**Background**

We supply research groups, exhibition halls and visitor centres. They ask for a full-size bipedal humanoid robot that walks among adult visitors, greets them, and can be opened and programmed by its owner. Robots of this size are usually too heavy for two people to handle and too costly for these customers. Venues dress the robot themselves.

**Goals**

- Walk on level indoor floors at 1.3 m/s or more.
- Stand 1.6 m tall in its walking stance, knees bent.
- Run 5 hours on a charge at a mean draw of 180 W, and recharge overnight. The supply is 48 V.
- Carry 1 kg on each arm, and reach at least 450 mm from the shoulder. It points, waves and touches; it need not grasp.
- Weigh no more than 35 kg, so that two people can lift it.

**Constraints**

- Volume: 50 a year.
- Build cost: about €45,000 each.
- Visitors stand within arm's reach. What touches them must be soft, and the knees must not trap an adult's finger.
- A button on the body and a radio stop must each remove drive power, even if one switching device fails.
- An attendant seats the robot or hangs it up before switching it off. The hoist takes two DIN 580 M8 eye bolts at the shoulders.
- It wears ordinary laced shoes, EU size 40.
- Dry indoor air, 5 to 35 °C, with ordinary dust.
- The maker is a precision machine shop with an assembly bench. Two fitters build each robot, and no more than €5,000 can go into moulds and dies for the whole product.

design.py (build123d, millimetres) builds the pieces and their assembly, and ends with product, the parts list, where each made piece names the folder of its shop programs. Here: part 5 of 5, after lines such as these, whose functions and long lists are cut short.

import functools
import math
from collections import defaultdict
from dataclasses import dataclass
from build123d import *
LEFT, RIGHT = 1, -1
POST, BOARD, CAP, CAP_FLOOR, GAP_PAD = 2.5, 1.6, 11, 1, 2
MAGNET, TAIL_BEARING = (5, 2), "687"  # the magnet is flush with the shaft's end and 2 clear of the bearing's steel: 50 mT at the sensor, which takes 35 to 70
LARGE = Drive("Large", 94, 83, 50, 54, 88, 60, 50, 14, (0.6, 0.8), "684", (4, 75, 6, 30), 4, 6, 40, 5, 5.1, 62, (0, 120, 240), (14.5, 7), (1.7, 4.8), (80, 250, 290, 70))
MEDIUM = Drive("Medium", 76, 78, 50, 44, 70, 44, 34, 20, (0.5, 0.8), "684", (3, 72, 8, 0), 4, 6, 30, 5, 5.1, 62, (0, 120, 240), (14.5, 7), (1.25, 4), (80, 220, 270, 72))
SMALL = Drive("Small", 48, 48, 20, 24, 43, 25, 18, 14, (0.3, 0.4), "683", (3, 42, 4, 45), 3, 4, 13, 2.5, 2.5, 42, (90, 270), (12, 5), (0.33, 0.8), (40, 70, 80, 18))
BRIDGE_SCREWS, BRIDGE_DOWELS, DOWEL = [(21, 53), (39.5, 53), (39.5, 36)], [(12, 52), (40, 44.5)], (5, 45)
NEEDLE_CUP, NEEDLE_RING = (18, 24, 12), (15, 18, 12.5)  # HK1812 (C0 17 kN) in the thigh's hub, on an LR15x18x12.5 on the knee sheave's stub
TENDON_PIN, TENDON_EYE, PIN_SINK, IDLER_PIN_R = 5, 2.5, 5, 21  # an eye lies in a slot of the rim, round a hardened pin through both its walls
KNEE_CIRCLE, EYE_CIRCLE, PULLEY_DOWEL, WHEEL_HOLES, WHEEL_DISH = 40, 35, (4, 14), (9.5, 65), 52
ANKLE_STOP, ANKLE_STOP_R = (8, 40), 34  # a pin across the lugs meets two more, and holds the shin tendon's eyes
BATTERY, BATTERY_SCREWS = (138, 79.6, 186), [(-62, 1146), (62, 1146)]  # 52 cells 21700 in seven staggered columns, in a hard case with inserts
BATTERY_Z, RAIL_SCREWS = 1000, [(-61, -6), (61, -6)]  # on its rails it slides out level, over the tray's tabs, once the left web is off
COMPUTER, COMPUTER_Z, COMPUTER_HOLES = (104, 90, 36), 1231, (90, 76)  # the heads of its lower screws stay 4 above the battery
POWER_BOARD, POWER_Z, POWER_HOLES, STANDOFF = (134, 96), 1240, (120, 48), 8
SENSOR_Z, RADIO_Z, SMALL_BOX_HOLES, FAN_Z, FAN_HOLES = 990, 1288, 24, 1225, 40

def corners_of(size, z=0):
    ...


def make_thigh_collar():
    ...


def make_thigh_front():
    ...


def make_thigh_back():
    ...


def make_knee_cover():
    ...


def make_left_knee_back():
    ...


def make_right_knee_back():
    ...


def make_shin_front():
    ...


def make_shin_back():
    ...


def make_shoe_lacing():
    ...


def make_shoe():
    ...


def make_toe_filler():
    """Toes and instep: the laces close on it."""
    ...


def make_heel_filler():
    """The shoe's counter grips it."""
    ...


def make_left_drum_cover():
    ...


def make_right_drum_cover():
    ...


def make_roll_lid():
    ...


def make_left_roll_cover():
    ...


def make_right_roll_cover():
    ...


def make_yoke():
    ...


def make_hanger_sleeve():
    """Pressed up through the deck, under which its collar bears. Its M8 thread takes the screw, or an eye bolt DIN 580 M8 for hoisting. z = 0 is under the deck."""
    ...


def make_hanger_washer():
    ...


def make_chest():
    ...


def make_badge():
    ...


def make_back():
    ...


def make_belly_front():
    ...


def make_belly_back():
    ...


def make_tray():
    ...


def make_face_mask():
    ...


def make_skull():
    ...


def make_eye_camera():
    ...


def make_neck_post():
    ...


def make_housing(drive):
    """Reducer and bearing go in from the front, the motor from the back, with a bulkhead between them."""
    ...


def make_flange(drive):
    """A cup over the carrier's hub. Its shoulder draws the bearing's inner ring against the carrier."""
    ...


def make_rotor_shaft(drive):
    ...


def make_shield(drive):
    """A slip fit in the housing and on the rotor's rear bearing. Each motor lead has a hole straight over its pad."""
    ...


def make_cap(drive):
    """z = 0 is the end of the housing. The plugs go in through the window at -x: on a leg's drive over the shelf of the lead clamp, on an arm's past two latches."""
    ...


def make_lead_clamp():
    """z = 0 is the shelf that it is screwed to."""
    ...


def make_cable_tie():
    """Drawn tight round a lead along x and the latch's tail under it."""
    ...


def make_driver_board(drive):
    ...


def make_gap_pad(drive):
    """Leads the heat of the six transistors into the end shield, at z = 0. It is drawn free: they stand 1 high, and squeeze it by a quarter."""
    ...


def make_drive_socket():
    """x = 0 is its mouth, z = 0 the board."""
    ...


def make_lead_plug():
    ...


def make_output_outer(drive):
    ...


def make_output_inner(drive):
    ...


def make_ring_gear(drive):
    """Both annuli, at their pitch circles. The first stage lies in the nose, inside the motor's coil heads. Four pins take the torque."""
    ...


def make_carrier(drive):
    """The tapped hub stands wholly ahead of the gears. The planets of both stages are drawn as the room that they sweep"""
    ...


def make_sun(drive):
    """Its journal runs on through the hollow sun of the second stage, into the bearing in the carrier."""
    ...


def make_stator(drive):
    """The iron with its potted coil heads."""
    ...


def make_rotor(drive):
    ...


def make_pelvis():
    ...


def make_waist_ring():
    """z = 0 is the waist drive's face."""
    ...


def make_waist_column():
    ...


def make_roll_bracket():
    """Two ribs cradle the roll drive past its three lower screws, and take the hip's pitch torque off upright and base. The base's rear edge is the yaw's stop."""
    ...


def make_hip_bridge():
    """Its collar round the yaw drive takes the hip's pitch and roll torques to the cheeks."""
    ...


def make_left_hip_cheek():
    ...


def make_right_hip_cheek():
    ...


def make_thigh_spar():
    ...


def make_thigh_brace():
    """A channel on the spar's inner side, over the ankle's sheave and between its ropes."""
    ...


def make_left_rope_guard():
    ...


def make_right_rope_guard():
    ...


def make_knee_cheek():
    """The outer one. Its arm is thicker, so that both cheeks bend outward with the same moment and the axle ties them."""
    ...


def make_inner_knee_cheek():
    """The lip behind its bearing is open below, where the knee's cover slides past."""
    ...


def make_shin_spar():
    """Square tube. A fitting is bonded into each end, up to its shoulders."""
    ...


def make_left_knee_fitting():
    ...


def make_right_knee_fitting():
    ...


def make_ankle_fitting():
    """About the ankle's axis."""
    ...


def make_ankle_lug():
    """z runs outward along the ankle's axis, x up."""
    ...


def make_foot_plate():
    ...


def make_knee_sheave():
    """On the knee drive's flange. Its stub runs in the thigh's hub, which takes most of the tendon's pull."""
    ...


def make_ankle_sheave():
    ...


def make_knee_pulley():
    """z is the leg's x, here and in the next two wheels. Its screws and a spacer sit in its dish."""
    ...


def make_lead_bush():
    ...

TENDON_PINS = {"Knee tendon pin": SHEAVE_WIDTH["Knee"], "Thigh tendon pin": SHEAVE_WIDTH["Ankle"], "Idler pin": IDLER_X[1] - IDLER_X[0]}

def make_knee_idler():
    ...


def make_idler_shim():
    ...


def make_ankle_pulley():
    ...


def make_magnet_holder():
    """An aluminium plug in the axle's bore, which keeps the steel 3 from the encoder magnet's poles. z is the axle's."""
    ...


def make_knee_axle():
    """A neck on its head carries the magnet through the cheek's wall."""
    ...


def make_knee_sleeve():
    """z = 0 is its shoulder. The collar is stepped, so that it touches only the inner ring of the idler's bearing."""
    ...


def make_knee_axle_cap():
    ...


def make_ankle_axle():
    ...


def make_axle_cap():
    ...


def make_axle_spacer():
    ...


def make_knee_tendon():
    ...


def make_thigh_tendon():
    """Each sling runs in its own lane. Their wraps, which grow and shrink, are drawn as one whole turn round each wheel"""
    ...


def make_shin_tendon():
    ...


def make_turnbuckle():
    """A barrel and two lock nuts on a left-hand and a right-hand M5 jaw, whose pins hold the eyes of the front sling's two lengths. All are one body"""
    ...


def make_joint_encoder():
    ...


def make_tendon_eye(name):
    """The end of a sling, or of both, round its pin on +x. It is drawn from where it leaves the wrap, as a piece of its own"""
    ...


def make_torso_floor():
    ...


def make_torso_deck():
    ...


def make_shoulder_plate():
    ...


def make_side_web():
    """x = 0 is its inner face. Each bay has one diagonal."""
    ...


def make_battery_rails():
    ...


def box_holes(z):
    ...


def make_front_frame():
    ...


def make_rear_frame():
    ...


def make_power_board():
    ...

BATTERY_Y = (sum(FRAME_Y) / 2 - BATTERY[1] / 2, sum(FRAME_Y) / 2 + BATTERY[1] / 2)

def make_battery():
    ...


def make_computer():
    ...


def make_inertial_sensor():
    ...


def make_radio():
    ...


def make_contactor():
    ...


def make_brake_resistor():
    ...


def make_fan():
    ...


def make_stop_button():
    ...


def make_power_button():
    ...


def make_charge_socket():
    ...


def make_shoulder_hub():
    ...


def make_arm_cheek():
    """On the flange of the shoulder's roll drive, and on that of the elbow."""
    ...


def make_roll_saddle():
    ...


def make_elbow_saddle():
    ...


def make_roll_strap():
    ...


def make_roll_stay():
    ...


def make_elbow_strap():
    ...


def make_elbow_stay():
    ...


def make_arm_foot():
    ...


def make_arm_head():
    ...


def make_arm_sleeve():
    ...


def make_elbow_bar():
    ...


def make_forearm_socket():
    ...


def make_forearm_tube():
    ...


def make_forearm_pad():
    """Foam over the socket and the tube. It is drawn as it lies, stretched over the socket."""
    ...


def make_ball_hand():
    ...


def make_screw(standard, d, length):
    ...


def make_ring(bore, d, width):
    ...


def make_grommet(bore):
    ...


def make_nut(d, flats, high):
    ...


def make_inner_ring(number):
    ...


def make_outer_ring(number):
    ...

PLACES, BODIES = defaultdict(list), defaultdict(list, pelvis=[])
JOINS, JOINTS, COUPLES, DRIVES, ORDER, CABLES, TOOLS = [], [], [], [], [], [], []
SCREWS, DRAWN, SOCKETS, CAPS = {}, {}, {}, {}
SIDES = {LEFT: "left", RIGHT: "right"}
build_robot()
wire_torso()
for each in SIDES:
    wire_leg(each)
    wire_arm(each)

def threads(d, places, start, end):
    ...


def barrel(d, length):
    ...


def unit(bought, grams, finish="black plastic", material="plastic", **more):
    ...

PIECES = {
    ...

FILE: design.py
    **{name: {"bought": f"ISO2338 {d}x{length}"} for name, (d, length) in (("Hip dowel", DOWEL), ("Pulley dowel", PULLEY_DOWEL), ("Ankle stop pin", ANKLE_STOP))},  # m6, in holes reamed H7
    "Drive socket": unit("right-angle board socket XT30PW 2+2, 20 A, 40 A peak", 2, "yellow plastic"), "Lead plug": unit("keyed cable plug XT30 2+2, 20 A, 40 A peak", 1.5),
    **{f"{limb} gap pad": unit(f"soft self-adhesive silicone thermal pad {GAP_PAD} mm, 5 W/mK, cut for the {limb.lower()} driver", grams, "grey rubber", "silicone") for limb, grams in (("Leg", 2), ("Arm", 1))},
    "Cable tie": unit("nylon cable tie 2.5 x 100, cut short", 0.1),
    "Charge socket": unit("keyed panel socket GX16, two poles, 125 V 7 A", 10, "steel", "steel", threads=barrel(16, 9)),
    "Contactor": unit("DC contactor 72 V 80 A with a mirror contact and a normally open auxiliary contact, coil 48 V 2 W", 110, threads=threads(3, box_holes(0), 0, 7)),
    "Brake resistor": unit("aluminium-housed brake resistor 6.8 ohm, for pulses of 500 J, with a thermal switch that opens at 90 C", 45, "aluminium", "aluminium", threads=threads(3, box_holes(0), 0, 7)),
    "Button nut": unit("panel nut M16 x 1", 3, "steel", "steel", threads=[{"male": False, "d": 16, "pitch": 1, "from": [0, 0, 0], "to": [0, 0, 3]}]),
    "Camera nut": unit("panel nut M14 x 1", 3, "steel", "steel", threads=[{"male": False, "d": 14, "pitch": 1, "from": [0, 0, 0], "to": [0, 0, 3]}]),
    "Joint encoder": unit("14-bit magnetic encoder module 3.3 V", 5),
    "Eye camera": unit("USB dome camera 5 V 1 W, M14 barrel", 14, "#26262a gloss paint", threads=barrel(14, 18)),
    "Stop button": unit("emergency stop button 16 mm, two normally closed contacts, 60 V 1 A", 22, "red plastic", threads=barrel(16, 12)),
    "Power button": unit("latching push button 16 mm, 60 V 2 A", 14, threads=barrel(16, 12)),
    "Reset button": unit("momentary push button 16 mm, 60 V 2 A", 14, threads=barrel(16, 12)),
    "Battery": unit("lithium-ion battery pack 13S4P 48 V 23.2 Ah 1086 Wh of 5.8 Ah cells, with protection circuit, thermistor, gauge on a data lead, pull strap and keyed XT60 plug", 4400, "#24466e plastic",
                    threads=[{"male": False, "d": 3, "pitch": 0.5, "from": [x, y, z - BATTERY_Z], "to": [x, y + way * 7, z - BATTERY_Z]} for x, z in BATTERY_SCREWS for y, way in zip(BATTERY_Y, (1, -1))]),
    "Computer": unit("embedded computer with four CAN ports, two relay outputs and eight inputs, 48 V 25 W", 330, "aluminium", "aluminium", threads=threads(3, corners_of(COMPUTER_HOLES), 0, 7)),
    "Inertial sensor": unit("six-axis inertial sensor 5 V", 18, threads=threads(3, box_holes(0), 0, 7)),
    "Radio": unit("radio stop receiver with two relays, 48 V 1 W", 25, threads=threads(3, box_holes(0), 0, 7)),
    "Fan": unit("fan 50 x 10, 48 V 2 W", 20, threads=threads(3, corners_of((FAN_HOLES, FAN_HOLES)), 0, 7)),
    "Forearm tube": unit("carbon fibre tube 28 x 25, cut to length", 42, "#1b1b1d plastic", "carbon fibre"),
    "Forearm pad": unit("closed-cell rubber foam tube, bore 28, wall 9, cut to length", 11, "black rubber", "foam"),
    "Shoe": unit("laced canvas shoe, size 40", 215, "#1b1b1d fabric", "fabric"),
    "Shoe lacing": unit("laced canvas shoe, size 40", 4, "#1b1b1d fabric", "fabric"),
}


def stride(side, twist):
    """One step, in degrees from the straight stance: the leg on that side swings forward, and the arms against it."""
    angles = {"waist": side * twist}
    for s, name in SIDES.items():
        swings = s == side
        angles |= {f"{name} hip pitch": 52 if swings else 14, f"{name} knee": 88 if swings else 46, f"{name} ankle": 22 if swings else 32, f"{name} hip roll": 4 if swings else 0,
                   f"{name} hip yaw": 8 if swings else 0, f"{name} shoulder pitch": -40 if swings else 25, f"{name} elbow": 60 if swings else 95}
    return angles


def move(angles, seconds):
    return {"move": {joint: round(angle - DRAWN[joint], 1) for joint, angle in angles.items()}, "seconds": seconds}


GREETING = {**DRAWN, "waist": 25, "right shoulder pitch": 95, "right shoulder roll": 35, "right elbow": 80}
SHOW = [*[move(stride(side, 10), 0.7) for side in (LEFT, RIGHT, LEFT, RIGHT)], move(GREETING, 1.2),
        *[move({**GREETING, "right arm yaw": angle}, 0.4) for angle in (40, -30, 40)], move(DRAWN, 1)]


def copies(name, piece):
    return [piece.moved(place) for place in PLACES[name]]


if __name__ == "__main__":
    assembly = Compound(children=[
        *copies("Pelvis", make_pelvis()),  # Pelvis
        *copies("Waist ring", make_waist_ring()),  # Waist ring
        *copies("Foot plate", make_foot_plate()),  # Foot plate
        *copies("Ankle lug", make_ankle_lug()),  # Ankle lug
        *copies("Ankle pulley", make_ankle_pulley()),  # Ankle pulley
        *copies("Axle spacer", make_axle_spacer()),  # Axle spacer
        *copies("Toe filler", make_toe_filler()),  # Toe filler
        *copies("Knee pulley", make_knee_pulley()),  # Knee pulley
        *copies("Shin spar", make_shin_spar()),  # Shin spar
        *copies("Ankle axle", make_ankle_axle()),  # Ankle axle
        *copies("Axle cap", make_axle_cap()),  # Axle cap
        *copies("Joint encoder", make_joint_encoder()),  # Joint encoder
        *copies("Knee idler", make_knee_idler()),  # Knee idler
        *copies("Idler shim", make_idler_shim()),  # Idler shim
        *copies("Thigh spar", make_thigh_spar()),  # Thigh spar
        *copies("Ankle sheave", make_ankle_sheave()),  # Ankle sheave
        *copies("Knee sheave", make_knee_sheave()),  # Knee sheave
        *copies("Knee cheek", make_knee_cheek()),  # Knee cheek
        *copies("Inner knee cheek", make_inner_knee_cheek()),  # Inner knee cheek
        *copies("Knee sleeve", make_knee_sleeve()),  # Knee sleeve
        *copies("Knee axle", make_knee_axle()),  # Knee axle
        *copies("Knee axle cap", make_knee_axle_cap()),  # Knee axle cap
        *copies("Thigh tendon", make_thigh_tendon()),  # Thigh tendon
        *copies("Turnbuckle", make_turnbuckle()),  # Turnbuckle
        *copies("Shin tendon", make_shin_tendon()),  # Shin tendon
        *copies("Thigh collar", make_thigh_collar()),  # Thigh collar
        *copies("Right hip cheek", make_right_hip_cheek()),  # Right hip cheek
        *copies("Left hip cheek", make_left_hip_cheek()),  # Left hip cheek
        *copies("Knee tendon", make_knee_tendon()),  # Knee tendon
        *copies("Hip bridge", make_hip_bridge()),  # Hip bridge
        *copies("Left drum cover", make_left_drum_cover()),  # Left drum cover
        *copies("Right drum cover", make_right_drum_cover()),  # Right drum cover
        *copies("Roll bracket", make_roll_bracket()),  # Roll bracket
        *copies("Left roll cover", make_left_roll_cover()),  # Left roll cover
        *copies("Right roll cover", make_right_roll_cover()),  # Right roll cover
        *copies("Roll lid", make_roll_lid()),  # Roll lid
        *copies("Left knee back", make_left_knee_back()),  # Left knee back
        *copies("Right knee back", make_right_knee_back()),  # Right knee back
        *copies("Knee cover", make_knee_cover()),  # Knee cover
        *copies("Thigh back", make_thigh_back()),  # Thigh back
        *copies("Thigh front", make_thigh_front()),  # Thigh front
        *copies("Shin back", make_shin_back()),  # Shin back
        *copies("Shin front", make_shin_front()),  # Shin front
        *copies("Shoe", make_shoe()),  # Shoe
        *copies("Shoe lacing", make_shoe_lacing()),  # Shoe lacing
        *copies("Shoulder plate", make_shoulder_plate()),  # Shoulder plate
        *copies("Roll strap", make_roll_strap()),  # Roll strap
        *copies("Roll stay", make_roll_stay()),  # Roll stay
        *copies("Roll saddle", make_roll_saddle()),  # Roll saddle
        *copies("Elbow strap", make_elbow_strap()),  # Elbow strap
        *copies("Elbow stay", make_elbow_stay()),  # Elbow stay
        *copies("Elbow saddle", make_elbow_saddle()),  # Elbow saddle
        *copies("Forearm socket", make_forearm_socket()),  # Forearm socket
        *copies("Forearm tube", make_forearm_tube()),  # Forearm tube
        *copies("Forearm pad", make_forearm_pad()),  # Forearm pad
        *copies("Ball hand", make_ball_hand()),  # Ball hand
        *copies("Elbow bar", make_elbow_bar()),  # Elbow bar
        *copies("Arm cheek", make_arm_cheek()),  # Arm cheek
        *copies("Arm head", make_arm_head()),  # Arm head
        *copies("Arm sleeve", make_arm_sleeve()),  # Arm sleeve
        *copies("Arm foot", make_arm_foot()),  # Arm foot
        *copies("Shoulder hub", make_shoulder_hub()),  # Shoulder hub
        *copies("Rear frame", make_rear_frame()),  # Rear frame
        *copies("Fan", make_fan()),  # Fan
        *copies("Radio", make_radio()),  # Radio
        *copies("Power board", make_power_board()),  # Power board
        *copies("Front frame", make_front_frame()),  # Front frame
        *copies("Computer", make_computer()),  # Computer
        *copies("Inertial sensor", make_inertial_sensor()),  # Inertial sensor
        *copies("Torso deck", make_torso_deck()),  # Torso deck
        *copies("Neck post", make_neck_post()),  # Neck post
        *copies("Chest", make_chest()),  # Chest
        *copies("Badge", make_badge()),  # Badge
        *copies("Back", make_back()),  # Back
        *copies("Stop button", make_stop_button()),  # Stop button
        *copies("Power button", make_power_button()),  # Power button
        *copies("Reset button", make_power_button()),  # Reset button
        *copies("Charge socket", make_charge_socket()),  # Charge socket
        *copies("Waist column", make_waist_column()),  # Waist column
        *copies("Torso floor", make_torso_floor()),  # Torso floor
        *copies("Tray", make_tray()),  # Tray
        *copies("Yoke", make_yoke()),  # Yoke
        *copies("Hanger sleeve", make_hanger_sleeve()),  # Hanger sleeve
        *copies("Battery", make_battery()),  # Battery
        *copies("Belly back", make_belly_back()),  # Belly back
        *copies("Belly front", make_belly_front()),  # Belly front
        *copies("Face mask", make_face_mask()),  # Face mask
        *copies("Eye camera", make_eye_camera()),  # Eye camera
        *copies("Skull", make_skull()),  # Skull
        *copies("Large end shield", make_shield(LARGE)),  # Large end shield
        *copies("Large flange", make_flange(LARGE)),  # Large flange
        *copies("Large housing", make_housing(LARGE)),  # Large housing
        *copies("Large output bearing inner", make_output_inner(LARGE)),  # Large output bearing inner
        *copies("Large output bearing outer", make_output_outer(LARGE)),  # Large output bearing outer
        *copies("Large planet carrier", make_carrier(LARGE)),  # Large planet carrier
        *copies("Large ring gear", make_ring_gear(LARGE)),  # Large ring gear
        *copies("Large rotor", make_rotor(LARGE)),  # Large rotor
        *copies("Large rotor shaft", make_rotor_shaft(LARGE)),  # Large rotor shaft
        *copies("Large stator", make_stator(LARGE)),  # Large stator
        *copies("Large sun gear", make_sun(LARGE)),  # Large sun gear
        *copies("Medium end shield", make_shield(MEDIUM)),  # Medium end shield
        *copies("Medium flange", make_flange(MEDIUM)),  # Medium flange
        *copies("Medium housing", make_housing(MEDIUM)),  # Medium housing
        *copies("Medium output bearing inner", make_output_inner(MEDIUM)),  # Medium output bearing inner
        *copies("Medium output bearing outer", make_output_outer(MEDIUM)),  # Medium output bearing outer
        *copies("Medium planet carrier", make_carrier(MEDIUM)),  # Medium planet carrier
        *copies("Medium ring gear", make_ring_gear(MEDIUM)),  # Medium ring gear
        *copies("Medium rotor", make_rotor(MEDIUM)),  # Medium rotor
        *copies("Medium rotor shaft", make_rotor_shaft(MEDIUM)),  # Medium rotor shaft
        *copies("Medium stator", make_stator(MEDIUM)),  # Medium stator
        *copies("Medium sun gear", make_sun(MEDIUM)),  # Medium sun gear
        *copies("Small end shield", make_shield(SMALL)),  # Small end shield
        *copies("Small flange", make_flange(SMALL)),  # Small flange
        *copies("Small housing", make_housing(SMALL)),  # Small housing
        *copies("Small output bearing inner", make_output_inner(SMALL)),  # Small output bearing inner
        *copies("Small output bearing outer", make_output_outer(SMALL)),  # Small output bearing outer
        *copies("Small planet carrier", make_carrier(SMALL)),  # Small planet carrier
        *copies("Small ring gear", make_ring_gear(SMALL)),  # Small ring gear
        *copies("Small rotor", make_rotor(SMALL)),  # Small rotor
        *copies("Small rotor shaft", make_rotor_shaft(SMALL)),  # Small rotor shaft
        *copies("Small stator", make_stator(SMALL)),  # Small stator
        *copies("Small sun gear", make_sun(SMALL)),  # Small sun gear
        *copies("Knee tendon eyes", make_tendon_eye("Knee tendon eyes")),  # Knee tendon eyes
        *copies("Upper thigh tendon eye", make_tendon_eye("Upper thigh tendon eye")),  # Upper thigh tendon eye
        *copies("Lower thigh tendon eye", make_tendon_eye("Lower thigh tendon eye")),  # Lower thigh tendon eye
        *copies("Upper shin tendon eyes", make_tendon_eye("Upper shin tendon eyes")),  # Upper shin tendon eyes
        *copies("Lower shin tendon eyes", make_tendon_eye("Lower shin tendon eyes")),  # Lower shin tendon eyes
        *copies("Arm drive cap", make_cap(SMALL)),  # Arm drive cap
        *copies("Arm driver board", make_driver_board(SMALL)),  # Arm driver board
        *copies("Button nut", make_nut(16, 19, 3)),  # Button nut
        *copies("Camera nut", make_nut(14, 17, 3)),  # Camera nut
        *copies("Encoder magnet", make_ring(0, *MAGNET)),  # Encoder magnet
        *copies("Grommet 10", make_grommet(10)),  # Grommet 10
        *copies("Grommet 4", make_grommet(4)),  # Grommet 4
        *copies("Grommet 6", make_grommet(6)),  # Grommet 6
        *copies("Hip dowel", make_ring(0, *DOWEL)),  # Hip dowel
        *copies("Knee tendon pin", make_ring(0, TENDON_PIN, TENDON_PINS["Knee tendon pin"])),  # Knee tendon pin
        *copies("Thigh tendon pin", make_ring(0, TENDON_PIN, TENDON_PINS["Thigh tendon pin"])),  # Thigh tendon pin
        *copies("Idler pin", make_ring(0, TENDON_PIN, TENDON_PINS["Idler pin"])),  # Idler pin
        *copies("Needle bearing cup", make_ring(NEEDLE_CUP[0] + 0.02, *NEEDLE_CUP[1:])),  # Needle bearing cup
        *copies("Needle bearing ring", make_ring(*NEEDLE_RING)),  # Needle bearing ring
        *copies("Leg drive cap", make_cap(MEDIUM)),  # Leg drive cap
        *copies("Leg driver board", make_driver_board(MEDIUM)),  # Leg driver board
        *copies("Standoff", make_ring(3, 4.2, STANDOFF)),  # Standoff
        *copies("Heel filler", make_heel_filler()),  # Heel filler
        *copies("Left knee fitting", make_left_knee_fitting()),  # Left knee fitting
        *copies("Right knee fitting", make_right_knee_fitting()),  # Right knee fitting
        *copies("Ankle fitting", make_ankle_fitting()),  # Ankle fitting
        *copies("Magnet holder", make_magnet_holder()),  # Magnet holder
        *copies("Thigh brace", make_thigh_brace()),  # Thigh brace
        *copies("Left rope guard", make_left_rope_guard()),  # Left rope guard
        *copies("Right rope guard", make_right_rope_guard()),  # Right rope guard
        *copies("Side web", make_side_web()),  # Side web
        *copies("Battery rails", make_battery_rails()),  # Battery rails
        *copies("Hanger washer", make_hanger_washer()),  # Hanger washer
        *copies("Contactor", make_contactor()),  # Contactor
        *copies("Brake resistor", make_brake_resistor()),  # Brake resistor
        *copies("Drive socket", make_drive_socket()),  # Drive socket
        *copies("Lead plug", make_lead_plug()),  # Lead plug
        *copies("Lead clamp", make_lead_clamp()),  # Lead clamp
        *copies("Lead bush", make_lead_bush()),  # Lead bush
        *copies("Cable tie", make_cable_tie()),  # Cable tie
        *copies("Leg gap pad", make_gap_pad(MEDIUM)),  # Leg gap pad
        *copies("Arm gap pad", make_gap_pad(SMALL)),  # Arm gap pad
        *copies("Pulley dowel", make_ring(0, *PULLEY_DOWEL)),  # Pulley dowel
        *copies("Ankle stop pin", make_ring(0, *ANKLE_STOP)),  # Ankle stop pin
        *copies("Bearing 683 inner", make_inner_ring("683")),  # Bearing 683 inner
        *copies("Bearing 683 outer", make_outer_ring("683")),  # Bearing 683 outer
        *copies("Bearing 684 inner", make_inner_ring("684")),  # Bearing 684 inner
        *copies("Bearing 684 outer", make_outer_ring("684")),  # Bearing 684 outer
        *copies("Bearing 687 inner", make_inner_ring("687")),  # Bearing 687 inner
        *copies("Bearing 687 outer", make_outer_ring("687")),  # Bearing 687 outer
        *copies("Bearing 6902 inner", make_inner_ring("6902")),  # Bearing 6902 inner
        *copies("Bearing 6902 outer", make_outer_ring("6902")),  # Bearing 6902 outer
        *copies("Bearing 6904 inner", make_inner_ring("6904")),  # Bearing 6904 inner
        *copies("Bearing 6904 outer", make_outer_ring("6904")),  # Bearing 6904 outer
        *copies("Bearing 16004 inner", make_inner_ring("16004")),  # Bearing 16004 inner
        *copies("Bearing 16004 outer", make_outer_ring("16004")),  # Bearing 16004 outer
        *copies("Button screw M3x10", make_screw("ISO7380", 3, 10)),  # Button screw M3x10
        *copies("Button screw M3x6", make_screw("ISO7380", 3, 6)),  # Button screw M3x6
        *copies("Button screw M3x8", make_screw("ISO7380", 3, 8)),  # Button screw M3x8
        *copies("Cap screw M2.5x10", make_screw("ISO4762", 2.5, 10)),  # Cap screw M2.5x10
        *copies("Cap screw M2.5x6", make_screw("ISO4762", 2.5, 6)),  # Cap screw M2.5x6
        *copies("Cap screw M2.5x8", make_screw("ISO4762", 2.5, 8)),  # Cap screw M2.5x8
        *copies("Cap screw M3x12", make_screw("ISO4762", 3, 12)),  # Cap screw M3x12
        *copies("Cap screw M3x4", make_screw("ISO4762", 3, 4)),  # Cap screw M3x4
        *copies("Cap screw M3x45", make_screw("ISO4762", 3, 45)),  # Cap screw M3x45
        *copies("Cap screw M3x8", make_screw("ISO4762", 3, 8)),  # Cap screw M3x8
        *copies("Cap screw M4x6", make_screw("ISO4762", 4, 6)),  # Cap screw M4x6
        *copies("Cap screw M5x25", make_screw("ISO4762", 5, 25)),  # Cap screw M5x25
        *copies("Cap screw M8x16", make_screw("ISO4762", 8, 16)),  # Cap screw M8x16
        *copies("Set screw M4x6", make_screw("ISO4026", 4, 6)),  # Set screw M4x6
        *copies("Shell screw 2.2x6.5", make_screw("TAPPING", 2.2, 6.5)),  # Shell screw 2.2x6.5
        *copies("Shell screw 2.9x9.5", make_screw("TAPPING", 2.9, 9.5)),  # Shell screw 2.9x9.5
        *copies("Sunk screw M2x5", make_screw("ISO10642", 2, 5)),  # Sunk screw M2x5
        *copies("Sunk screw M3x10", make_screw("ISO10642", 3, 10)),  # Sunk screw M3x10
        *copies("Sunk screw M3x12", make_screw("ISO10642", 3, 12)),  # Sunk screw M3x12
        *copies("Sunk screw M3x14", make_screw("ISO10642", 3, 14)),  # Sunk screw M3x14
        *copies("Sunk screw M3x16", make_screw("ISO10642", 3, 16)),  # Sunk screw M3x16
        *copies("Sunk screw M3x20", make_screw("ISO10642", 3, 20)),  # Sunk screw M3x20
        *copies("Sunk screw M3x8", make_screw("ISO10642", 3, 8)),  # Sunk screw M3x8
        *copies("Sunk screw M4x12", make_screw("ISO10642", 4, 12)),  # Sunk screw M4x12
        *copies("Sunk screw M4x14", make_screw("ISO10642", 4, 14)),  # Sunk screw M4x14
        *copies("Sunk screw M4x16", make_screw("ISO10642", 4, 16)),  # Sunk screw M4x16
        *copies("Sunk screw M4x20", make_screw("ISO10642", 4, 20)),  # Sunk screw M4x20
        *copies("Sunk screw M4x25", make_screw("ISO10642", 4, 25)),  # Sunk screw M4x25
        *copies("Sunk screw M5x16", make_screw("ISO10642", 5, 16)),  # Sunk screw M5x16
        *copies("Sunk screw M5x25", make_screw("ISO10642", 5, 25)),  # Sunk screw M5x25
    ])

    product = {
        "name": "Tendon-driven walking humanoid, 1.6 m",
        "yearly": 50,
        "pieces": PIECES,
        "bodies": BODIES,
        "joins": JOINS,
        "joints": JOINTS,
        "couples": COUPLES,
        "drives": DRIVES,
        "tools": TOOLS,
        "balances": True,
        "tolerances": {"together": [["Ankle lug", "Ankle pulley"]]},  # each pulley stays with the inner lug that it was reamed with
        # Rails. +48V: battery, two 6 mm2 leads to J1 of the power board, 60 A fuse; the controller keeps the sum of all drives under it.
        #   ARMED: +48V behind the contactor (J14). BUS: ARMED behind the transistor stage, which starts softly. Six plug-in blade fuses feed the
        #   chains: 20 A, as much as the plugs carry, each hip (J2, J3) and each knee (J4, J5), and 10 A each arm (J6, J7). The controller holds a
        #   leg's chain to 15 A RMS and 30 A peak; a push-off takes 24 A at the hip and 18 A at the knee, for 0.2 s. Above 57 V a chopper puts BUS
        #   on the brake resistor (J16), through a 3 A time-lag fuse. LOGIC: +48V behind a 2 A fuse and the power button (J11), for computer (J13),
        #   fan (J10) and radio (J9). CHARGE: 54.6 V, 4 A (J15), through a diode, so that the socket is dead, and a 7 A fuse.
        #   Each driver board steps BUS down to 12 V, 0.6 A and 3.3 V, 0.5 A. 5 V, 1 A: the computer's USB.
        # Stop: the stop button (J8) and the radio (J9) each have a contact in both channels. Channel 1 feeds the contactor's coil (J12) from LOGIC,
        #   through a 0.5 A fuse and the brake resistor's thermal switch (J19); channel 2 grounds the transistor stage's drive. Each alone takes BUS
        #   from all drives, and a short between them opens the fuse. The contactor holds itself in, so only the reset button (J17) brings it back.
        #   Coil and stage are also off until the computer closes a relay for each (J18). There it reads both channels, the latch, the mirror
        #   contact, ARMED, BUS and the chopper. It closes the first if ARMED is dead and the latch open, the second if BUS is still dead after
        #   the reset, and opens both if the channels disagree or the chopper conducts under 56 V.
        # Motors: three leads to J3 and the winding's thermistor to J5 of the board on its own end shield. No brakes.
        #   U2 reads the rotor's magnet, which gives the joint's angle within each 14.4 degrees. Whenever BUS has been off, the axes that have
        #   no joint encoder creep to a metal stop, on the hoist or seated, and count the rotor's turns from there.
        # Chains of 48 V and CAN, in at one of J1 and J2 and on at the other. Hip: roll, yaw, pitch; the waist comes first on the left.
        #   Knee: knee, ankle. The two chains of a leg are the halves of one CAN bus. Arm: shoulder pitch, shoulder roll, arm yaw, elbow.
        # Sensors: each driver reports BUS and the temperatures of winding and transistors, and derates on them. Knee and ankle encoders on J4
        #   of the ankle's board; the battery's gauge, the inertial sensor and both eye cameras on the computer's USB.
        "cables": CABLES,
        "order": ORDER,
        "show": SHOW,
        "spec": {"grams": 31000, "size": [None, None, 1600], "volts": 48, "watts": 180, "run_hours": 5},
    }
